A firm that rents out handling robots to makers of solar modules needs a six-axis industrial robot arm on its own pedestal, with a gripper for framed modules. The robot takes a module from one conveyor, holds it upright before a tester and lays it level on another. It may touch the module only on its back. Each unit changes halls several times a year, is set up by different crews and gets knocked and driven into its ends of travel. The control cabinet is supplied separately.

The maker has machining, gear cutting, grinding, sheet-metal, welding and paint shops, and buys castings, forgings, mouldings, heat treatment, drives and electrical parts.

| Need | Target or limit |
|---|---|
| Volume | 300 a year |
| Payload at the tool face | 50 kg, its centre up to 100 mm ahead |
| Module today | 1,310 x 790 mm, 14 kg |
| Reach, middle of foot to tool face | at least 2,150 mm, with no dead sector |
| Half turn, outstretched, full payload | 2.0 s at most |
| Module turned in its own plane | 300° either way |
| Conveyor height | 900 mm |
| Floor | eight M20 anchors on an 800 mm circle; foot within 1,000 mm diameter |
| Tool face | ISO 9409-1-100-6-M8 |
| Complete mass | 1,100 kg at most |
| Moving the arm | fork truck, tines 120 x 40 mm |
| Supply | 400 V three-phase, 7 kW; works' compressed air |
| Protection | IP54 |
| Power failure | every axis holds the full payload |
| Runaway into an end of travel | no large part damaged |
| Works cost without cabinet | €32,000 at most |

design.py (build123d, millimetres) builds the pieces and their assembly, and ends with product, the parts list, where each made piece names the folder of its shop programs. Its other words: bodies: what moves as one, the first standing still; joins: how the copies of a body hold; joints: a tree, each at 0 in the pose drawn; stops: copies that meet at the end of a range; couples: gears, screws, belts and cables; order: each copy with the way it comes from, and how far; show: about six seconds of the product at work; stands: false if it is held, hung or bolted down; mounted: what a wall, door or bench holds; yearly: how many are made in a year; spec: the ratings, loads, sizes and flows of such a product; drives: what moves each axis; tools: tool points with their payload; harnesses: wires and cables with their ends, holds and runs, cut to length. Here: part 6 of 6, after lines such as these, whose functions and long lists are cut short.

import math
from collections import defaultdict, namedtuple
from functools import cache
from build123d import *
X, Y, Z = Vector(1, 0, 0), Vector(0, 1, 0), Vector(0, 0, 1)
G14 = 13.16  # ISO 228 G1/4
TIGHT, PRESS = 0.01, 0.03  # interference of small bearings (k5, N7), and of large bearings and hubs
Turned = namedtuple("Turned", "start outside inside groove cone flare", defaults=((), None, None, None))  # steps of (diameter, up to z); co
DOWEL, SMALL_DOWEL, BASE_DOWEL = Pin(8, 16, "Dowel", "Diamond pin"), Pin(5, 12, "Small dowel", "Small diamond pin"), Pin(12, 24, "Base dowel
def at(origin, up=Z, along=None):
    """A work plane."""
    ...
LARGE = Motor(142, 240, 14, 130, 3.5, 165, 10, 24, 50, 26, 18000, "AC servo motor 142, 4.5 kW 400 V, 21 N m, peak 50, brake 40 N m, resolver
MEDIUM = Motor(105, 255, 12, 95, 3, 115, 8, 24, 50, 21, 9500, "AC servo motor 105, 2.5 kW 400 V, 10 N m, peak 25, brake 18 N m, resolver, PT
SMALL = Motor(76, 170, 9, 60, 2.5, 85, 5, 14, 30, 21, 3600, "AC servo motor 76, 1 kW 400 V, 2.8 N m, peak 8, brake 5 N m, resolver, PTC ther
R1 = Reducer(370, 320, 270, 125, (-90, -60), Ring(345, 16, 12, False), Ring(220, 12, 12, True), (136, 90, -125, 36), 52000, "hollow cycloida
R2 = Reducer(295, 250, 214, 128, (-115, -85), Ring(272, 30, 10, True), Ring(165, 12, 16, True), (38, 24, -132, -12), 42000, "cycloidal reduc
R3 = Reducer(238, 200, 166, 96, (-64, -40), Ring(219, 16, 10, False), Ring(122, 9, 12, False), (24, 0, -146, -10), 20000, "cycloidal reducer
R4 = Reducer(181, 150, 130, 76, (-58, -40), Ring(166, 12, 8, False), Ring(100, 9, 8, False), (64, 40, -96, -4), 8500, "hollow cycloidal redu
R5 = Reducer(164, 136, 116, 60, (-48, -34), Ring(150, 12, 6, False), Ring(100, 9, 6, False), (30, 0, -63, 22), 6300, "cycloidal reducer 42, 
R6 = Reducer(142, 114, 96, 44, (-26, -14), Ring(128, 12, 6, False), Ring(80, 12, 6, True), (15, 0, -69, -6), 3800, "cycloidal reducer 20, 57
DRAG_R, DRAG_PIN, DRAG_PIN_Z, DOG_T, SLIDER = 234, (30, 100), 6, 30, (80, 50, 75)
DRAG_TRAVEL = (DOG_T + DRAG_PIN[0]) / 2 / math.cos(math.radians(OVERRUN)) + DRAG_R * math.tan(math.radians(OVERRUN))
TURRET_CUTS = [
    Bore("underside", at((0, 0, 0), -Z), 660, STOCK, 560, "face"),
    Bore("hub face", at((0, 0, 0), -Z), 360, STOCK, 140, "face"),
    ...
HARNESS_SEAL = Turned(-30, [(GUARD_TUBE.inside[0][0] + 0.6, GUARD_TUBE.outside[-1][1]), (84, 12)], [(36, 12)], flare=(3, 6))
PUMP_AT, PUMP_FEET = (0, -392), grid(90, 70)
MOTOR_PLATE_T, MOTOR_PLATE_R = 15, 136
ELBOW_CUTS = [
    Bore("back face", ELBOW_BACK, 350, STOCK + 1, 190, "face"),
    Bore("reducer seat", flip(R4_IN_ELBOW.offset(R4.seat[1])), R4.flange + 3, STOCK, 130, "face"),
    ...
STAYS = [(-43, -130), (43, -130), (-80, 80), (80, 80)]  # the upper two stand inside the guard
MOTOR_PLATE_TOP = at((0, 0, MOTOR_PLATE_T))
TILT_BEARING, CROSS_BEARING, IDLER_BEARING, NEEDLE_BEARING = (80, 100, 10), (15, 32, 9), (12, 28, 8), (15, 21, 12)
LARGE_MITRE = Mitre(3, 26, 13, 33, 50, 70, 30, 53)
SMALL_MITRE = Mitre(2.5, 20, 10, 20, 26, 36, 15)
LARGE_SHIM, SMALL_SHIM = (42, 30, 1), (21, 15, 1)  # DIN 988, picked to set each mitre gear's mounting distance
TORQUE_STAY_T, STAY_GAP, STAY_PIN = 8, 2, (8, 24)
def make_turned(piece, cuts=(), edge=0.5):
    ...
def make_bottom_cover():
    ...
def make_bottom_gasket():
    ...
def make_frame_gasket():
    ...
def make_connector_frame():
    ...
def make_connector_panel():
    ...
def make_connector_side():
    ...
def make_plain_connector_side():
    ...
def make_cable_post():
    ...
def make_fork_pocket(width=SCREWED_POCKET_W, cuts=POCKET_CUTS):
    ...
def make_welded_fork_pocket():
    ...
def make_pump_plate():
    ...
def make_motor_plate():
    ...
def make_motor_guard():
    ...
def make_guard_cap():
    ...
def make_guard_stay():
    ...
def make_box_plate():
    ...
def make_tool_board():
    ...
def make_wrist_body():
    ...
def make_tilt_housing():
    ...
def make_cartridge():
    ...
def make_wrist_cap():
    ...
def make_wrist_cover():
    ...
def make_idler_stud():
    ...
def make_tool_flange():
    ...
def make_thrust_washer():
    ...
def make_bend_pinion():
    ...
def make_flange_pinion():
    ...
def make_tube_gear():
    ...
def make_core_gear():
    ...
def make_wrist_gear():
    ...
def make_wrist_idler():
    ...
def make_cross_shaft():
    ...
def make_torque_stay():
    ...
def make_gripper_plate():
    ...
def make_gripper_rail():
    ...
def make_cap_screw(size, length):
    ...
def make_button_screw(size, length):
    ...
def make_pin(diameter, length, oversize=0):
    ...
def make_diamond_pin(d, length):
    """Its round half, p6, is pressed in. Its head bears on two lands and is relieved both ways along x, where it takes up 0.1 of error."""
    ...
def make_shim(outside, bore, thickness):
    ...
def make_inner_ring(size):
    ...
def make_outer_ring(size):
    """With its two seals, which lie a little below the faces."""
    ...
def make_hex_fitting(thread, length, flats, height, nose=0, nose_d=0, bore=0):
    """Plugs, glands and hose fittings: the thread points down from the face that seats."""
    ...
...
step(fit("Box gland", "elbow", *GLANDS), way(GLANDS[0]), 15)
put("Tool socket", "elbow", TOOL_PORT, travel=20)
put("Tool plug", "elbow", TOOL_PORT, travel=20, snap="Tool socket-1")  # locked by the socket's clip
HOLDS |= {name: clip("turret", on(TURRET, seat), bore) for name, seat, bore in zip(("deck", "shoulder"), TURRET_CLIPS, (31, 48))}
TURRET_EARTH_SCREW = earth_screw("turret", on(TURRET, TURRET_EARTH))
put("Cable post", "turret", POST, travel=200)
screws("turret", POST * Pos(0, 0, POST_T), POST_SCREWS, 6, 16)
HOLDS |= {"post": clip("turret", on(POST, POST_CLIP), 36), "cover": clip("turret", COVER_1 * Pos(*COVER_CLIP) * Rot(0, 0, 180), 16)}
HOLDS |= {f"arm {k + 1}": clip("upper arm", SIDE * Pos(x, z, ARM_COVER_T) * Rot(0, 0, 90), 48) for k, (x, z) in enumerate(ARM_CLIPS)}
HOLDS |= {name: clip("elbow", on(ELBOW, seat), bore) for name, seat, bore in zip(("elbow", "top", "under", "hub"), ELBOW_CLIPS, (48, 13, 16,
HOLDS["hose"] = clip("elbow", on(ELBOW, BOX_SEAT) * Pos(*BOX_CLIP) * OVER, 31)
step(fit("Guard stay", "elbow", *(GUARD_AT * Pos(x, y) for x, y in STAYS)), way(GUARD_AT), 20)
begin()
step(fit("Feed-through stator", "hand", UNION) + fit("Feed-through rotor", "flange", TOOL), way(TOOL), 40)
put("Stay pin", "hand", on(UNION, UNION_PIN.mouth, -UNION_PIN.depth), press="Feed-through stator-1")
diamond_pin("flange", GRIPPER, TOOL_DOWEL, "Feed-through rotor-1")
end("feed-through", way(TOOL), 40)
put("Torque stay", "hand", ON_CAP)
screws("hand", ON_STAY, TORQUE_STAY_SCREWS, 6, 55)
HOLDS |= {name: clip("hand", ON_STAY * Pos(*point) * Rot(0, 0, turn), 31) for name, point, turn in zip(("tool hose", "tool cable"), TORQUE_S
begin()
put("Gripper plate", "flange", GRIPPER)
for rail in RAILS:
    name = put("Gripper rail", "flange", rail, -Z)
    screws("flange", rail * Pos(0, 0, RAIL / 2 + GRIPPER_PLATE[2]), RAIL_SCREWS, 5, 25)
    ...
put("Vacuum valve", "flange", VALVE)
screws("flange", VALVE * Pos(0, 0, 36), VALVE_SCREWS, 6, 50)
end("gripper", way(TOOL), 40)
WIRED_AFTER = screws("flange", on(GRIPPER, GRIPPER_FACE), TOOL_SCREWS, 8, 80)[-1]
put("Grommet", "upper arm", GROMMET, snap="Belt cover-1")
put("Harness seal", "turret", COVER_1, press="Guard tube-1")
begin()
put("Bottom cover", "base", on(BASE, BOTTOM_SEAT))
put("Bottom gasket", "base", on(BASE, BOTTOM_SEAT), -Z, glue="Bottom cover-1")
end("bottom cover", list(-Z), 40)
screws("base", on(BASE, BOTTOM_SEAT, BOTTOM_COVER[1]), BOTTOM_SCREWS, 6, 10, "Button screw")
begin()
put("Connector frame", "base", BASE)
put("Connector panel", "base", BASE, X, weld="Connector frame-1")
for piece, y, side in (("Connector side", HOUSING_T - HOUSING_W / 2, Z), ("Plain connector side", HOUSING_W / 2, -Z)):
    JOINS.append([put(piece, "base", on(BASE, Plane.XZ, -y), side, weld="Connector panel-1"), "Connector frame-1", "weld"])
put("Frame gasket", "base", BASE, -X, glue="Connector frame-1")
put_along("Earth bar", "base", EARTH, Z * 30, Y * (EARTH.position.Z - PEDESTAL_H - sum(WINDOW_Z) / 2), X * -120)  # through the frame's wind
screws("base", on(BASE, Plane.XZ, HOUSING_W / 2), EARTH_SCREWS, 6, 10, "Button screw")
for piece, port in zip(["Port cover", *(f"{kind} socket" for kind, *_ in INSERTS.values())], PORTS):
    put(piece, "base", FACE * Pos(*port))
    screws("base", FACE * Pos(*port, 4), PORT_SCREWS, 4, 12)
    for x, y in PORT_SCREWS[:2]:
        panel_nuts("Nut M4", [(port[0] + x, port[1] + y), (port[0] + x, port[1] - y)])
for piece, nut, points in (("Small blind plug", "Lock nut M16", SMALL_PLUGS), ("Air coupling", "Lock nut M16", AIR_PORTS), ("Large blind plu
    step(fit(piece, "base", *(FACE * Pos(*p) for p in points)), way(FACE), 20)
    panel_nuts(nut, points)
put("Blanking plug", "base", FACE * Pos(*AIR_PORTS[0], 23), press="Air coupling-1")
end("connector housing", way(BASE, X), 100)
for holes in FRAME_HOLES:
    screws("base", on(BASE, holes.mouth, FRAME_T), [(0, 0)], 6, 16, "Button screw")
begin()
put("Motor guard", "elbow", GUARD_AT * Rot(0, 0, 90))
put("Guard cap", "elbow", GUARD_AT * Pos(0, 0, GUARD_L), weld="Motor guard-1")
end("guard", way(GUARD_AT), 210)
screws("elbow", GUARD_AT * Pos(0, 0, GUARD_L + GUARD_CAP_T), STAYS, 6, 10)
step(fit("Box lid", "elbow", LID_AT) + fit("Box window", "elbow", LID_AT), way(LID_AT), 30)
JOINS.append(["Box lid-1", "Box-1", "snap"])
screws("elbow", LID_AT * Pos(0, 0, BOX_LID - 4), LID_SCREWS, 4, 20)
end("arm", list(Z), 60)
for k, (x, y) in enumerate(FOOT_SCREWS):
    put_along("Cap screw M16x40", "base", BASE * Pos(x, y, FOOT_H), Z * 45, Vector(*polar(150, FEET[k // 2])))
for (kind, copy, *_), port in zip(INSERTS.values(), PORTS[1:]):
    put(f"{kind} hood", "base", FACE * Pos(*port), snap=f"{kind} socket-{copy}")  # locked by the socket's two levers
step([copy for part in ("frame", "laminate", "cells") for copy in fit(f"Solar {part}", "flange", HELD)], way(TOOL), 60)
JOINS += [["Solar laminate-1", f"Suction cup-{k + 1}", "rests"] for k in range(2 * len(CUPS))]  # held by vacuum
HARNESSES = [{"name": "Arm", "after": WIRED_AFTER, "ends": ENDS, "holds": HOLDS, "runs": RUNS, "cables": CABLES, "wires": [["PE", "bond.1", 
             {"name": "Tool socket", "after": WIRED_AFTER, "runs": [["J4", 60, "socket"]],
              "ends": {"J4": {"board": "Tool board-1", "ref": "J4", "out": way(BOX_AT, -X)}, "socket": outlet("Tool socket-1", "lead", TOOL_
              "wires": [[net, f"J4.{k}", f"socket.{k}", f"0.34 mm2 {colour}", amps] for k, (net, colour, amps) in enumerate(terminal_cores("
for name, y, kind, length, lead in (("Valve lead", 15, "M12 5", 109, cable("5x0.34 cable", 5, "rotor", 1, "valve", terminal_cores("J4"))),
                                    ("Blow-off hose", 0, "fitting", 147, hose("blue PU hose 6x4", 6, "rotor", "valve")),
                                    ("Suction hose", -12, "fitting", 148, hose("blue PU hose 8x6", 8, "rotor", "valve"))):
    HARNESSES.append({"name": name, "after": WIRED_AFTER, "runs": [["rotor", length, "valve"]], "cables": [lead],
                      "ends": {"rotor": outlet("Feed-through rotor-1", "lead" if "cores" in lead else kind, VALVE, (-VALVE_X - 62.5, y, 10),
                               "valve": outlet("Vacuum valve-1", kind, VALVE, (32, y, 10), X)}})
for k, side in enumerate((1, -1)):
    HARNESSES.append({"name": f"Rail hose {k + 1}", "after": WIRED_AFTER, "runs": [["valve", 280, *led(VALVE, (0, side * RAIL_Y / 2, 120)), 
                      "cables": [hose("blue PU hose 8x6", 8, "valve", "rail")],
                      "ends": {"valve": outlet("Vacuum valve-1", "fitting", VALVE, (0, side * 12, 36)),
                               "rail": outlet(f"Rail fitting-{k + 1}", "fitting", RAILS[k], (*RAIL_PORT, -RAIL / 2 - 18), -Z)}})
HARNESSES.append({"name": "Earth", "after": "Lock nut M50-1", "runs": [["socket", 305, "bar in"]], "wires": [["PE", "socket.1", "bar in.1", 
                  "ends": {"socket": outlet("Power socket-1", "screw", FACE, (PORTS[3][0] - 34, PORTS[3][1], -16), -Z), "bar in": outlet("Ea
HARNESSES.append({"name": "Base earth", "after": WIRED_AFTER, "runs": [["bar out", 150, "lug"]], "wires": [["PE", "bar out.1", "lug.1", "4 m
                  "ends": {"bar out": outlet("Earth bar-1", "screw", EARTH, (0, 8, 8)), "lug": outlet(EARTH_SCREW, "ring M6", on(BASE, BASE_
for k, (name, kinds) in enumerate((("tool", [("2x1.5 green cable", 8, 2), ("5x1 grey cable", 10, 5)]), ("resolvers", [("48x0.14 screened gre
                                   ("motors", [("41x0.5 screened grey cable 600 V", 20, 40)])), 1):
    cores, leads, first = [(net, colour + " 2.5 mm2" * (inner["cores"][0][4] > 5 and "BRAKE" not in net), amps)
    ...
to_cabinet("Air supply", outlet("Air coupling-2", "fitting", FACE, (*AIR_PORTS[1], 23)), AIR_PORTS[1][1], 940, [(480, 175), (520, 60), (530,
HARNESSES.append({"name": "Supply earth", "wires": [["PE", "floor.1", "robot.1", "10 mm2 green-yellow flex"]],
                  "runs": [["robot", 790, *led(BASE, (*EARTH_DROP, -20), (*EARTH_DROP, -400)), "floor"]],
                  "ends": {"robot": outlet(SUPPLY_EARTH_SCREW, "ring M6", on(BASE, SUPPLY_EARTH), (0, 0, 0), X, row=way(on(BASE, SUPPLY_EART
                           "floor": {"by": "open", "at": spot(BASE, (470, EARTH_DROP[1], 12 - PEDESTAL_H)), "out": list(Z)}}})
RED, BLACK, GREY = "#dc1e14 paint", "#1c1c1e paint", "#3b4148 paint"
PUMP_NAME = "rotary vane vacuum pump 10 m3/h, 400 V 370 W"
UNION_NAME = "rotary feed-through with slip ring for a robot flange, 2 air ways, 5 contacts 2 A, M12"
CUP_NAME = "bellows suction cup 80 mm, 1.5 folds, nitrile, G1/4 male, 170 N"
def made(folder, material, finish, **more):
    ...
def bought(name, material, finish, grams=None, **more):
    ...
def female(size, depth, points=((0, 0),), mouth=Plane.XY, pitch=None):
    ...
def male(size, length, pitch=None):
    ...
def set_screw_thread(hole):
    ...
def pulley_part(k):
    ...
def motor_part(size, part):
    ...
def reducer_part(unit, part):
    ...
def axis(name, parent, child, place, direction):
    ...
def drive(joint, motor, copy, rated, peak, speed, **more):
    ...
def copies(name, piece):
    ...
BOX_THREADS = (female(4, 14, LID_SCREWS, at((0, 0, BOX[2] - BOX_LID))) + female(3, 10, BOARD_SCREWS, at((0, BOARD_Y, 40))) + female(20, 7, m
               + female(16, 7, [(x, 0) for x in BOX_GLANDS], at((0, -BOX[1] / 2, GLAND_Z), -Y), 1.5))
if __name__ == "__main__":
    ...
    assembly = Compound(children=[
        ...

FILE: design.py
        *copies("Large shim", make_shim(*LARGE_SHIM)),  # Large shim
        *copies("Small shim", make_shim(*SMALL_SHIM)),  # Small shim
        *copies("Tube gear", make_tube_gear()),  # Tube gear
        *copies("Thrust washer", make_thrust_washer()),  # Thrust washer
        *copies("Core gear", make_core_gear()),  # Core gear
        *copies("Large mitre gear", make_mitre_gear(LARGE_MITRE)),  # Large mitre gear
        *copies("Small mitre gear", make_mitre_gear(SMALL_MITRE)),  # Small mitre gear
        *copies("Motor plate", make_motor_plate()),  # Motor plate
        *copies("Bend pinion", make_bend_pinion()),  # Bend pinion
        *copies("Flange pinion", make_flange_pinion()),  # Flange pinion
        *copies("Wrist body", make_wrist_body()),  # Wrist body
        *copies("Tilt housing", make_tilt_housing()),  # Tilt housing
        *copies("Cartridge", make_cartridge()),  # Cartridge
        *copies("Cross bearing inner ring", make_inner_ring(CROSS_BEARING)),  # Cross bearing inner ring
        *copies("Cross bearing outer ring", make_outer_ring(CROSS_BEARING)),  # Cross bearing outer ring
        *copies("Cross shaft", make_cross_shaft()),  # Cross shaft
        *copies("Wrist gear", make_wrist_gear()),  # Wrist gear
        *copies("Tilt bearing inner ring", make_inner_ring(TILT_BEARING)),  # Tilt bearing inner ring
        *copies("Tilt bearing outer ring", make_outer_ring(TILT_BEARING)),  # Tilt bearing outer ring
        *copies("Reducer 5 case", make_reducer_case(R5)),  # Reducer 5 case
        *copies("Reducer 5 carrier", make_reducer_carrier(R5)),  # Reducer 5 carrier
        *copies("Reducer 5 input", make_reducer_input(R5)),  # Reducer 5 input
        *copies("Reducer 5 main bearing", make_reducer_bearing(R5)),  # Reducer 5 main bearing
        *copies("Cap screw M6x60", make_cap_screw(6, 60)),  # Cap screw M6x60
        *copies("Wrist cap", make_wrist_cap()),  # Wrist cap
        *copies("Cap screw M6x45", make_cap_screw(6, 45)),  # Cap screw M6x45
        *copies("Small dowel", make_pin(SMALL_DOWEL.d, SMALL_DOWEL.length)),  # Small dowel
        *copies("Small diamond pin", make_diamond_pin(SMALL_DOWEL.d, SMALL_DOWEL.length)),  # Small diamond pin
        *copies("Wrist cover", make_wrist_cover()),  # Wrist cover
        *copies("Idler stud", make_idler_stud()),  # Idler stud
        *copies("Cap screw M6x16", make_cap_screw(6, 16)),  # Cap screw M6x16
        *copies("Wrist idler", make_wrist_idler()),  # Wrist idler
        *copies("Cap screw M5x16", make_cap_screw(5, 16)),  # Cap screw M5x16
        *copies("Reducer 6 case", make_reducer_case(R6)),  # Reducer 6 case
        *copies("Reducer 6 carrier", make_reducer_carrier(R6)),  # Reducer 6 carrier
        *copies("Reducer 6 input", make_reducer_input(R6)),  # Reducer 6 input
        *copies("Cap screw M6x25", make_cap_screw(6, 25)),  # Cap screw M6x25
        *copies("Tool flange", make_tool_flange()),  # Tool flange
        *copies("Pump plate", make_pump_plate()),  # Pump plate
        *copies("Welded fork pocket", make_welded_fork_pocket()),  # Welded fork pocket
        *copies("Fork pocket", make_fork_pocket()),  # Fork pocket
        *copies("Cap screw M12x25", make_cap_screw(12, 25)),  # Cap screw M12x25
        *copies("Vacuum pump", make_pump()),  # Vacuum pump
        *copies("Pump regulator", make_pump_knob()),  # Pump regulator
        *copies("Pump fitting", make_elbow_fitting()),  # Pump fitting
        *copies("Box plate", make_box_plate()),  # Box plate
        *copies("Box", make_box()),  # Box
        *copies("Cap screw M6x20", make_cap_screw(6, 20)),  # Cap screw M6x20
        *copies("Tool board", make_tool_board()),  # Tool board
        *copies("Cap screw M3x8", make_cap_screw(3, 8)),  # Cap screw M3x8
        *copies("Box gland", make_hex_fitting(16, 7, 20, 5, 14, 18, 5.2)),  # Box gland
        *copies("Tool socket", make_tool_socket()),  # Tool socket
        *copies("Tool plug", make_tool_plug()),  # Tool plug
        *copies("P-clip 31 mm", make_p_clip(31)),  # P-clip 31 mm
        *copies("P-clip 48 mm", make_p_clip(48)),  # P-clip 48 mm
        *copies("Cable post", make_cable_post()),  # Cable post
        *copies("P-clip 16 mm", make_p_clip(16)),  # P-clip 16 mm
        *copies("P-clip 13 mm", make_p_clip(13)),  # P-clip 13 mm
        *copies("Guard stay", make_guard_stay()),  # Guard stay
        *copies("Feed-through stator", make_union_stator()),  # Feed-through stator
        *copies("Feed-through rotor", make_union_rotor()),  # Feed-through rotor
        *copies("Stay pin", make_pin(*STAY_PIN)),  # Stay pin
        *copies("Torque stay", make_torque_stay()),  # Torque stay
        *copies("Cap screw M6x55", make_cap_screw(6, 55)),  # Cap screw M6x55
        *copies("Gripper plate", make_gripper_plate()),  # Gripper plate
        *copies("Gripper rail", make_gripper_rail()),  # Gripper rail
        *copies("Cap screw M5x25", make_cap_screw(5, 25)),  # Cap screw M5x25
        *copies("Rail fitting", make_hex_fitting(G14, 8, 17, 6, 12, 14, 6)),  # Rail fitting
        *copies("Rail plug", make_rail_plug()),  # Rail plug
        *copies("Cup stem", make_cup_stem()),  # Cup stem
        *copies("Suction cup", make_cup()),  # Suction cup
        *copies("Vacuum valve", make_valve()),  # Vacuum valve
        *copies("Cap screw M6x50", make_cap_screw(6, 50)),  # Cap screw M6x50
        *copies("Harness seal", make_turned(HARNESS_SEAL)),  # Harness seal
        *copies("Bottom cover", make_bottom_cover()),  # Bottom cover
        *copies("Bottom gasket", make_bottom_gasket()),  # Bottom gasket
        *copies("Connector frame", make_connector_frame()),  # Connector frame
        *copies("Connector panel", make_connector_panel()),  # Connector panel
        *copies("Connector side", make_connector_side()),  # Connector side
        *copies("Plain connector side", make_plain_connector_side()),  # Plain connector side
        *copies("Frame gasket", make_frame_gasket()),  # Frame gasket
        *copies("Earth bar", make_earth_bar()),  # Earth bar
        *copies("Button screw M6x10", make_button_screw(6, 10)),  # Button screw M6x10
        *copies("Port cover", make_port_cover()),  # Port cover
        *copies("Cap screw M4x12", make_cap_screw(4, 12)),  # Cap screw M4x12
        *copies("Nut M4", make_hex_fitting(4, 0, 7, 3.2, bore=4)),  # Nut M4
        *copies("Signal socket", make_bulkhead_socket()),  # Signal socket
        *copies("Power socket", make_bulkhead_socket()),  # Power socket
        *copies("Small blind plug", make_blind_plug(16, 20)),  # Small blind plug
        *copies("Lock nut M16", make_hex_fitting(16, 0, 19, 3, bore=16)),  # Lock nut M16
        *copies("Air coupling", make_hex_fitting(16, 10, 21, 7, 16, 17, 6)),  # Air coupling
        *copies("Blanking plug", make_turned(Turned(-12, [(6 + PRESS, 0), (10, 2)]))),  # Blanking plug
        *copies("Large blind plug", make_hex_fitting(50, 8, 55, 4, 1, 52)),  # Large blind plug
        *copies("Lock nut M50", make_hex_fitting(50, 0, 55, 5, bore=50)),  # Lock nut M50
        *copies("Signal hood", make_hood()),  # Signal hood
        *copies("Power hood", make_hood()),  # Power hood
        *copies("Motor guard", make_motor_guard()),  # Motor guard
        *copies("Guard cap", make_guard_cap()),  # Guard cap
        *copies("Box lid", make_box_lid()),  # Box lid
        *copies("Box window", make_box_window()),  # Box window
        *copies("Cap screw M4x20", make_cap_screw(4, 20)),  # Cap screw M4x20
        *copies("Solar frame", make_solar_frame()),  # Solar frame
        *copies("Solar laminate", make_solar_laminate()),  # Solar laminate
        *copies("Solar cells", make_solar_cells()),  # Solar cells
    ])

product = {
    "name": "Six-axis industrial robot arm for solar modules",
    "yearly": 300,
    "pieces": {
        "Floor plate": made("floor_plate", "mild steel S235", GREY),
        "Column half": made("column_half", "mild steel S235", GREY),
        "Top plate": made("top_plate", "mild steel S235", GREY),
        "Anchor": bought("floor anchor 20 mm, with its hexagon", "steel", "zinc steel"),
        "Base dowel": {"bought": "ISO2338 12x24"},
        "Base diamond pin": bought("hardened diamond locating pin, shank 12 p6 x 12, relieved head 11.96 x 12", "steel", "bright steel"),
        "Base": made("base", "ductile iron", RED),
        "Grease plug": bought("socket pipe plug DIN 906 R1/4", "steel", "zinc steel", threads=male(G14, 10)),
        "Deck plug": bought("socket pipe plug DIN 906 R1/4", "steel", "zinc steel", threads=male(G14, 10)),
        "P-clip 36 mm": bought("cushioned cable clamp for a 36 mm bundle, one M6 foot", "steel", "black rubber"),
        "Cap screw M6x10": {"bought": "ISO4762 M6x10"},
        "Earth lock washer": bought("serrated lock washer DIN 6798 A 6.4", "spring steel", "zinc steel"),
        "Earth screw": {"bought": "ISO4762 M6x10"},
        "Cap screw M16x40": {"bought": "ISO4762 M16x40"},
        "Turret buffer": made("turret_buffer", "aluminium 6063-T6", "aluminium"),
        "Cap screw M8x16": {"bought": "ISO4762 M8x16"},
        "Stop slider": made("stop_slider", "steel C45", "blackened steel"),
        "Drag pin": bought("hardened dowel pin 30 m6 x 100", "steel", "bright steel"),
        "Stop keeper": made("stop_keeper", "structural steel S355", "blackened steel"),
        "Countersunk screw M8x30": {"bought": "ISO10642 M8x30"},
        "Reducer 1 case": reducer_part(R1, "case"),
        "Reducer 1 carrier": reducer_part(R1, "carrier"),
        "Reducer 1 input": reducer_part(R1, "input"),
        "Reducer 1 main bearing": reducer_part(R1, "bearing"),
        "Reducer 1 disc": reducer_part(R1, "disc"),
        "Reducer 1 crank": reducer_part(R1, "crank"),
        "Cap screw M12x50": {"bought": "ISO4762 M12x50"},
        "Turret": made("turret", "ductile iron", RED),
        "Cap screw M12x45": {"bought": "ISO4762 M12x45"},
        "Turret wheel": made("turret_wheel", "case-hardening steel 16MnCr5", "bright steel"),
        "Cap screw M6x40": {"bought": "ISO4762 M6x40"},
        "Tube seal": bought("rotary shaft seal 80 x 100 x 10, type A, nbr", "rubber NBR", "black rubber", 40),
        "Dowel": {"bought": "ISO2338 8x16"},
        "Diamond pin": bought("hardened diamond locating pin, shank 8 p6 x 8, relieved head 7.96 x 8", "steel", "bright steel"),
        "Gear cover": made("gear_cover", "mild steel S235", RED),
        "Cap screw M8x30": {"bought": "ISO4762 M8x30"},
        "Guard tube": made("guard_tube", "steel C45", "bright steel"),
        "Fill plug": bought("screw plug G1/4 with seal", "steel", "zinc steel", threads=male(G14, 8)),
        "Large motor case": motor_part(LARGE, "case"),
        "Large motor stator": motor_part(LARGE, "stator"),
        "Large motor brake": motor_part(LARGE, "brake"),
        "Large motor resolver": motor_part(LARGE, "resolver"),
        "Large motor socket": motor_part(LARGE, "socket"),
        "Large motor cover screw": motor_part(LARGE, "cover screw"),
        "Large motor rotor": motor_part(LARGE, "rotor"),
        "Turret pinion": made("turret_pinion", "case-hardening steel 16MnCr5", "bright steel"),
        "Set screw": {"bought": "ISO4026 M5x5"},
        "Cap screw M10x25": {"bought": "ISO4762 M10x25"},
        "Reducer 2 case": reducer_part(R2, "case"),
        "Reducer 2 carrier": reducer_part(R2, "carrier"),
        "Reducer 2 input": reducer_part(R2, "input"),
        "Reducer 2 main bearing": reducer_part(R2, "bearing"),
        "Reducer 2 disc": reducer_part(R2, "disc"),
        "Reducer 2 crank": reducer_part(R2, "crank"),
        "Cap screw M10x50": {"bought": "ISO4762 M10x50"},
        "Cap screw M10x30": {"bought": "ISO4762 M10x30"},
        "Stop block": made("stop_block", "structural steel S355", BLACK),
        "Cap screw M16x70": {"bought": "ISO4762 M16x70"},
        "Upper arm": made("upper_arm", "ductile iron", RED),
        "Cap screw M16x50": {"bought": "ISO4762 M16x50"},
        "Shoulder buffer": made("shoulder_buffer", "aluminium 6063-T6", "aluminium"),
        "Hub cover": made("hub_cover", "aluminium 6061-T6", RED),
        "Button screw M6x16": {"bought": "ISO7380 M6x16", "finish": "zinc steel"},
        "Reducer 3 case": reducer_part(R3, "case"),
        "Reducer 3 carrier": reducer_part(R3, "carrier"),
        "Reducer 3 input": reducer_part(R3, "input"),
        "Reducer 3 main bearing": reducer_part(R3, "bearing"),
        "Reducer 3 disc": reducer_part(R3, "disc"),
        "Reducer 3 crank": reducer_part(R3, "crank"),
        "Stop pin": bought("hardened dowel pin DIN 6325 20 m6 x 50", "steel", "bright steel"),
        "Elbow housing": made("elbow_housing", "aluminium A356", RED),
        "Elbow buffer": made("elbow_buffer", "aluminium 6063-T6", "aluminium"),
        "Cap screw M12x110": {"bought": "ISO4762 M12x110"},
        "Reducer cap": made("reducer_cap", "aluminium 6061-T6", "aluminium"),
        "Input seal": bought("rotary shaft seal 24 x 40 x 7, type A, nbr", "rubber NBR", "black rubber", 8),
        "Pulley key": bought("parallel key DIN 6885 A 8 x 7 x 28", "steel C45", "bright steel"),
        "Reducer pulley": pulley_part(1),
        "Motor slide": made("motor_slide", "mild steel S235", "blackened steel"),
        "Medium motor case": motor_part(MEDIUM, "case"),
        "Medium motor stator": motor_part(MEDIUM, "stator"),
        "Medium motor brake": motor_part(MEDIUM, "brake"),
        "Medium motor resolver": motor_part(MEDIUM, "resolver"),
        "Medium motor socket": motor_part(MEDIUM, "socket"),
        "Medium motor cover screw": motor_part(MEDIUM, "cover screw"),
        "Medium motor rotor": motor_part(MEDIUM, "rotor"),
        "Cap screw M8x20": {"bought": "ISO4762 M8x20"},
        "Motor pulley": pulley_part(0),
        "Cap screw M8x25": {"bought": "ISO4762 M8x25"},
        "Belt": bought("high-power timing belt round-tooth 8 mm, 30 wide, endless, 1360 long, 170 teeth", "rubber", "black rubber", 220, flexible=True),
        "Motor pulley flange": made("motor_pulley_flange", "steel DC01", "blackened steel"),
        "Reducer pulley flange": made("reducer_pulley_flange", "steel DC01", "blackened steel"),
        "Tension block": made("tension_block", "mild steel S235", "blackened steel"),
        "Nut M6": {"bought": "ISO4032 M6"},
        "Jack screw": {"bought": "ISO4017 M6x40"},
        "Belt cover": made("belt_cover", "aluminium 6061-T6", RED),
        "Cable duct": made("cable_duct", "aluminium 6063-T6", RED),
        "Grommet": bought("split sealing grommet for two cables, for a 32 mm hole in 8 mm plate", "rubber NBR", "black rubber"),
        "Inspection plug": bought("blind grommet for a 40 mm hole in 8 mm plate", "rubber NBR", "black rubber"),
        "Roll bearing inner ring": bought("thin section bearing 150 x 190 x 20, radial, 61 kN", "bearing steel", "bright steel"),
        "Roll bearing outer ring": bought("thin section bearing 150 x 190 x 20, radial, 61 kN", "bearing steel", "bright steel"),
        "Roll seal": bought("rotary shaft seal 200 x 225 x 15, type A, nbr", "rubber NBR", "black rubber", 190),
        "Reducer 4 case": reducer_part(R4, "case"),
        "Reducer 4 carrier": reducer_part(R4, "carrier"),
        "Reducer 4 input": reducer_part(R4, "input"),
        "Forearm": made("forearm", "aluminium A356", RED),
        "Seal sleeve": made("seal_sleeve", "steel C45", "bright steel"),
        "Tube bearing inner ring": bought("ball bearing 6006-2RS, 30 x 55 x 13", "bearing steel", "bright steel"),
        "Tube bearing outer ring": bought("ball bearing 6006-2RS, 30 x 55 x 13", "bearing steel", "bright steel"),
        "Cap screw M8x80": {"bought": "ISO4762 M8x80"},
        "Cap screw M8x35": {"bought": "ISO4762 M8x35"},
        "Roll wheel": made("roll_wheel", "case-hardening steel 16MnCr5", "bright steel"),
        "Cap screw M5x20": {"bought": "ISO4762 M5x20"},
        "Roll idler": made("roll_idler", "case-hardening steel 16MnCr5", "bright steel"),
        "Roll idler bearing inner ring": {"bought": "BEARING 6002"},
        "Roll idler bearing outer ring": {"bought": "BEARING 6002"},
        "Idler bearing inner ring": {"bought": "BEARING 6001"},
        "Idler bearing outer ring": {"bought": "BEARING 6001"},
        "Idler spacer": made("idler_spacer", "free-cutting steel 11SMnPb30", "bright steel"),
        "Idler pin": bought("hardened pull dowel DIN 7979 D 12 m6 x 80, M6 inside, with a vent flat", "steel", "bright steel"),
        "Gear case": made("gear_case", "aluminium A356", RED),
        "Small motor case": motor_part(SMALL, "case"),
        "Small motor stator": motor_part(SMALL, "stator"),
        "Small motor brake": motor_part(SMALL, "brake"),
        "Small motor resolver": motor_part(SMALL, "resolver"),
        "Small motor socket": motor_part(SMALL, "socket"),
        "Small motor cover screw": motor_part(SMALL, "cover screw"),
        "Small motor rotor": motor_part(SMALL, "rotor"),
        "Roll pinion": made("roll_pinion", "case-hardening steel 16MnCr5", "bright steel"),
        "Bearing nose": made("bearing_nose", "aluminium 6061-T6", "aluminium"),
        "Tube shaft": made("tube_shaft", "structural steel S355", "bright steel"),
        "Front journal": made("front_journal", "alloy steel 42CrMo4", "bright steel"),
        "Rear journal": made("rear_journal", "alloy steel 42CrMo4", "bright steel"),
        "Needle bearing": bought("needle bearing HK 1512, 15 x 21 x 12", "bearing steel", "bright steel", 11),
        "Small needle bearing": bought("needle bearing HK 1210, 12 x 16 x 10", "bearing steel", "bright steel", 5),
        "Core shaft": made("core_shaft", "structural steel S355", "bright steel"),
        "Front stub": made("front_stub", "case-hardening steel 16MnCr5", "bright steel"),
        "Rear stub": made("rear_stub", "case-hardening steel 16MnCr5", "bright steel"),
        "Tube spacer": made("tube_spacer", "mild steel S235", "bright steel"),
        "Key": bought("parallel key DIN 6885 A 5 x 5 x 14", "steel C45", "bright steel"),
        "Small key": bought("parallel key DIN 6885 A 4 x 4 x 14", "steel C45", "bright steel"),
        "Large key": bought("parallel key DIN 6885 A 8 x 7 x 18", "steel C45", "bright steel"),
        "Bore circlip": bought("circlip DIN 472 55 x 2", "spring steel", "blackened steel", flexible=True),
        "Shaft circlip": bought("circlip DIN 471 15 x 1", "spring steel", "blackened steel", flexible=True),
        "Large shim": bought("shim washer DIN 988 30 x 42 x 1", "steel", "bright steel"),
        "Small shim": bought("shim washer DIN 988 15 x 21 x 1", "steel", "bright steel"),
        "Tube gear": made("tube_gear", "case-hardening steel 16MnCr5", "bright steel"),
        "Thrust washer": made("thrust_washer", "phosphor bronze", "bronze"),
        "Core gear": made("core_gear", "case-hardening steel 16MnCr5", "bright steel"),
        "Large mitre gear": bought("hardened mitre bevel gear, module 3, 26 teeth, bore 30 H7, keyway 8, M5 set screw", "case-hardened steel", "bright steel",
                                   threads=set_screw_thread(hub_thread(LARGE_MITRE.hub / 2, LARGE_MITRE.bore, LARGE_MITRE.set_screw))),
        "Small mitre gear": bought("hardened mitre bevel gear, module 2.5, 20 teeth, bore 15 H7, keyway 5", "case-hardened steel", "bright steel"),
        "Motor plate": made("motor_plate", "aluminium 6061-T6", RED, threads=female(8, MOTOR_PLATE_T, STAYS, MOTOR_PLATE_TOP)),
        "Bend pinion": made("bend_pinion", "case-hardening steel 16MnCr5", "bright steel"),
        "Flange pinion": made("flange_pinion", "case-hardening steel 16MnCr5", "bright steel"),
        "Wrist body": made("wrist_body", "aluminium A356", RED),
        "Tilt housing": made("tilt_housing", "aluminium A356", RED),
        "Cartridge": made("cartridge", "steel C45", "bright steel"),
        "Cross bearing inner ring": {"bought": "BEARING 6002"},
        "Cross bearing outer ring": {"bought": "BEARING 6002"},
        "Cross shaft": made("cross_shaft", "alloy steel 42CrMo4", "bright steel"),
        "Wrist gear": made("wrist_gear", "case-hardening steel 16MnCr5", "bright steel"),
        "Tilt bearing inner ring": bought("thin section bearing 80 x 100 x 10, radial, 2RS, 15 kN", "bearing steel", "bright steel"),
        "Tilt bearing outer ring": bought("thin section bearing 80 x 100 x 10, radial, 2RS, 15 kN", "bearing steel", "bright steel"),
        "Reducer 5 case": reducer_part(R5, "case"),
        "Reducer 5 carrier": reducer_part(R5, "carrier"),
        "Reducer 5 input": reducer_part(R5, "input"),
        "Reducer 5 main bearing": reducer_part(R5, "bearing"),
        "Cap screw M6x60": {"bought": "ISO4762 M6x60"},
        "Wrist cap": made("wrist_cap", "aluminium 6061-T6", RED),
        "Cap screw M6x45": {"bought": "ISO4762 M6x45"},
        "Small dowel": {"bought": "ISO2338 5x12"},
        "Small diamond pin": bought("hardened diamond locating pin, shank 5 p6 x 6, relieved head 4.96 x 6", "steel", "bright steel"),
        "Wrist cover": made("wrist_cover", "aluminium 6061-T6", RED),
        "Idler stud": made("idler_stud", "alloy steel 42CrMo4", "bright steel"),
        "Cap screw M6x16": {"bought": "ISO4762 M6x16"},
        "Wrist idler": made("wrist_idler", "case-hardening steel 16MnCr5", "bright steel"),
        "Cap screw M5x16": {"bought": "ISO4762 M5x16"},
        "Reducer 6 case": reducer_part(R6, "case"),
        "Reducer 6 carrier": reducer_part(R6, "carrier"),
        "Reducer 6 input": reducer_part(R6, "input"),
        "Cap screw M6x25": {"bought": "ISO4762 M6x25"},
        "Tool flange": made("tool_flange", "alloy steel 42CrMo4", "blackened steel"),
        "Pump plate": made("pump_plate", "structural steel S355", BLACK),
        "Welded fork pocket": made("welded_fork_pocket", "structural steel S355", BLACK),
        "Fork pocket": made("fork_pocket", "structural steel S355", BLACK),
        "Cap screw M12x25": {"bought": "ISO4762 M12x25"},
        "Vacuum pump": bought(PUMP_NAME, "aluminium", "#8f9193 paint", 12000, threads=female(G14, 12, mouth=PUMP_OUTLET) + female(6, 10, PUMP_FEET, at((0, 0, 10)))),
        "Pump regulator": bought(PUMP_NAME, "PA6", "black plastic", 30),
        "Pump fitting": bought("elbow hose fitting G1/4 with check valve", "brass", "nickel", threads=male(G14, 9)),
        "Box plate": made("box_plate", "mild steel S235", BLACK),
        "Box": bought("terminal enclosure 276 x 138 x 76, IP66", "aluminium", "#d3d5d4 paint", 750, threads=BOX_THREADS),
        "Cap screw M6x20": {"bought": "ISO4762 M6x20"},
        "Tool board": made("tool_board", "FR4", "green plastic"),
        "Cap screw M3x8": {"bought": "ISO4762 M3x8"},
        "Box gland": bought("cable gland M16", "brass", "nickel", 22, threads=male(16, 7, 1.5)),
        "Tool socket": bought("heavy-duty connector 3 A, screw-in socket with locking clip, 8 contacts", "zinc", "#85888a paint", 45, threads=male(20, 12, 1.5)),
        "Tool plug": bought("heavy-duty connector 3 A, angled hood plug, 8 contacts", "zinc", "#96999c paint", 70),
        "P-clip 31 mm": bought("cushioned cable clamp for a 31 mm bundle, one M6 foot", "steel", "black rubber"),
        "P-clip 48 mm": bought("cushioned cable clamp for a 48 mm bundle, one M6 foot", "steel", "black rubber"),
        "Cable post": made("cable_post", "mild steel S235", BLACK),
        "P-clip 16 mm": bought("cushioned cable clamp for a 16 mm bundle, one M6 foot", "steel", "black rubber"),
        "P-clip 13 mm": bought("cushioned cable clamp for a 13 mm bundle, one M6 foot", "steel", "black rubber"),
        "Guard stay": made("guard_stay", "stainless steel 303", "stainless steel", threads=male(8, 13)),
        "Feed-through stator": bought(UNION_NAME, "aluminium", "aluminium", 900),
        "Feed-through rotor": bought(UNION_NAME, "steel", "bright steel", 2400),
        "Stay pin": {"bought": "ISO2338 8x24"},
        "Torque stay": made("torque_stay", "aluminium 6061-T6", "aluminium"),
        "Cap screw M6x55": {"bought": "ISO4762 M6x55"},
        "Gripper plate": made("gripper_plate", "aluminium 6061-T6", "aluminium"),
        "Gripper rail": made("gripper_rail", "aluminium 6063-T6", "aluminium"),
        "Cap screw M5x25": {"bought": "ISO4762 M5x25"},
        "Rail fitting": bought("push-in fitting G1/4 for 8 mm hose", "brass", "nickel", threads=male(G14, 8)),
        "Rail plug": bought("tube plug for 40 x 40 x 8", "PA6", "black plastic", 12),
        "Cup stem": bought(CUP_NAME, "brass", "nickel", 25, threads=male(G14, 8)),
        "Suction cup": bought(CUP_NAME, "rubber NBR", "black rubber", 35),
        "Vacuum valve": bought("vacuum solenoid valve with blow-off and vacuum switch, 24 V 4 W, M12", "aluminium", "aluminium", 280),
        "Cap screw M6x50": {"bought": "ISO4762 M6x50"},
        "Harness seal": bought("split sealing grommet for a 36 mm bundle in a 70 mm tube, nbr", "rubber NBR", "black rubber"),
        "Bottom cover": made("bottom_cover", "steel DC01", BLACK),
        "Bottom gasket": bought("self-adhesive gasket strip 10 x 3, closed-cell CR foam", "foam", "black rubber"),
        "Connector frame": made("connector_frame", "steel DC01", RED),
        "Connector panel": made("connector_panel", "steel DC01", BLACK),
        "Connector side": made("connector_side", "steel DC01", BLACK),
        "Plain connector side": made("plain_connector_side", "steel DC01", BLACK),
        "Frame gasket": bought("self-adhesive gasket strip 10 x 6, closed-cell CR foam", "foam", "black rubber"),
        "Earth bar": bought("earth bar 70 mm with screw terminals, two M6", "brass", "brass", threads=female(6, 8, [(0, -19.5), (0, 19.5)], at((0, 0, 8)))),
        "Button screw M6x10": {"bought": "ISO7380 M6x10", "finish": "zinc steel"},
        "Port cover": bought("blanking plate with gasket for heavy-duty connector size 16 B", "PA6", "#8a8d8f plastic", 25),
        "Cap screw M4x12": {"bought": "ISO4762 M4x12"},
        "Nut M4": {"bought": "ISO4032 M4"},
        "Signal socket": bought("heavy-duty connector 16 B, bulkhead socket with gasket and locking clips, 72 crimp contacts 10 A 250 V", "aluminium", "#85888a paint", 260),
        "Power socket": bought("heavy-duty connector 16 B, bulkhead socket with gasket and locking clips, 40 crimp contacts 16 A 500 V and earth", "aluminium", "#85888a paint", 260),
        "Small blind plug": bought("blind plug M16 with O-ring", "brass", "nickel", threads=male(16, 8, 1.5)),
        "Lock nut M16": bought("lock nut M16 x 1.5", "brass", "nickel", threads=female(16, 3, mouth=at((0, 0, 3)), pitch=1.5)),
        "Air coupling": bought("bulkhead air hose coupling M16", "brass", "brass", threads=male(16, 10, 1.5)),
        "Blanking plug": bought("push-in blanking plug 6 mm", "brass", "brass"),
        "Large blind plug": bought("blind plug M50 with O-ring", "brass", "nickel", 90, threads=male(50, 8, 1.5)),
        "Lock nut M50": bought("lock nut M50 x 1.5", "brass", "nickel", threads=female(50, 5, mouth=at((0, 0, 5)), pitch=1.5)),
        "Signal hood": bought("heavy-duty connector 16 B, hood plug with an M32 gland at its side, 72 crimp contacts 10 A 250 V", "aluminium", "#96999c paint", 420),
        "Power hood": bought("heavy-duty connector 16 B, hood plug with an M32 gland at its side, 40 crimp contacts 16 A 500 V and earth", "aluminium", "#96999c paint", 420),
        "Motor guard": made("motor_guard", "steel DC01", BLACK),
        "Guard cap": made("guard_cap", "steel DC01", BLACK),
        "Box lid": bought("enclosure lid with window and gasket, 278 x 140", "aluminium", "#d3d5d4 paint", 300),
        "Box window": bought("enclosure lid with window and gasket, 278 x 140", "PC", "clear", 55),
        "Cap screw M4x20": {"bought": "ISO4762 M4x20"},
        "Solar frame": bought("framed solar module, 60 cells", "aluminium", "aluminium", 2500, prop=True),
        "Solar laminate": bought("framed solar module, 60 cells", "glass", "white plastic", 11000, prop=True),
        "Solar cells": bought("framed solar module, 60 cells", "silicon", "#16161e plastic", 500, prop=True),
    },

    "bodies": dict(BODIES),
    "joins": JOINS,
    "joints": [axis("turret", "base", "turret", AXIS_1, Z), axis("shoulder", "turret", "upper arm", SHOULDER, -Z), axis("elbow", "upper arm", "elbow", AXIS_3, Z),
               axis("roll", "elbow", "forearm", AXIS_4, Z), axis("bend", "forearm", "hand", AXIS_5, -Z), axis("flange", "hand", "flange", AXIS_6, Z), *SPINDLES,
               {"name": "drag stop", "type": "slide", "on": "base", "moves": "drag stop", "at": spot(DRAG, (0, 0, SLIDER[2] / 2)), "axis": way(DRAG, X), "range": [-DRAG_TRAVEL, DRAG_TRAVEL]}],
    "stops": [{"joint": "drag stop", "at": side * DRAG_TRAVEL, "between": [cup, "Base-1"]} for side, cup in zip((-1, 1), DRAG_BUFFERS)],
    "couples": COUPLES,
    "drives": [drive("turret", "Large", 1, 1960, 4900, 130), drive("shoulder", "Large", 2, 3550, 7000, 99), drive("elbow", "Medium", 1, 1250, 2800, 130),
               drive("roll", "Small", 1, 200, 450, 240), drive("bend", "Small", 2, 220, 450, 210, **{"with": "roll"}), drive("flange", "Small", 3, 140, 250, 350, **{"with": "bend"})],
    "tools": [{"on": "Tool flange-1", "at": spot(TOOL), "payload_kg": 50}],
    "harnesses": HARNESSES,
    "order": STEPS[0],
    "show": [{"move": {"turret": -40, "shoulder": 16, "elbow": -40, "roll": -65, "bend": -39, "flange": 60}, "seconds": 1.5},
             {"move": {"turret": 80, "shoulder": 10, "elbow": -25}, "seconds": 1.5},
             {"move": {"shoulder": 45, "elbow": -35, "bend": 17, "flange": -30}, "seconds": 1.5},
             {"move": {"turret": 0, "shoulder": 0, "elbow": 0, "roll": 0, "bend": 0, "flange": 0}, "seconds": 1.5}],
    "stands": False,
    "mounted": ["Floor plate-1", *ANCHOR_COPIES],
    "spec": {"grams": 905000, "volts": 400, "watts": 7000, "ip": 54},  # estimates: arm 625 kg, pedestal 250 kg, pump and gripper 30 kg
}
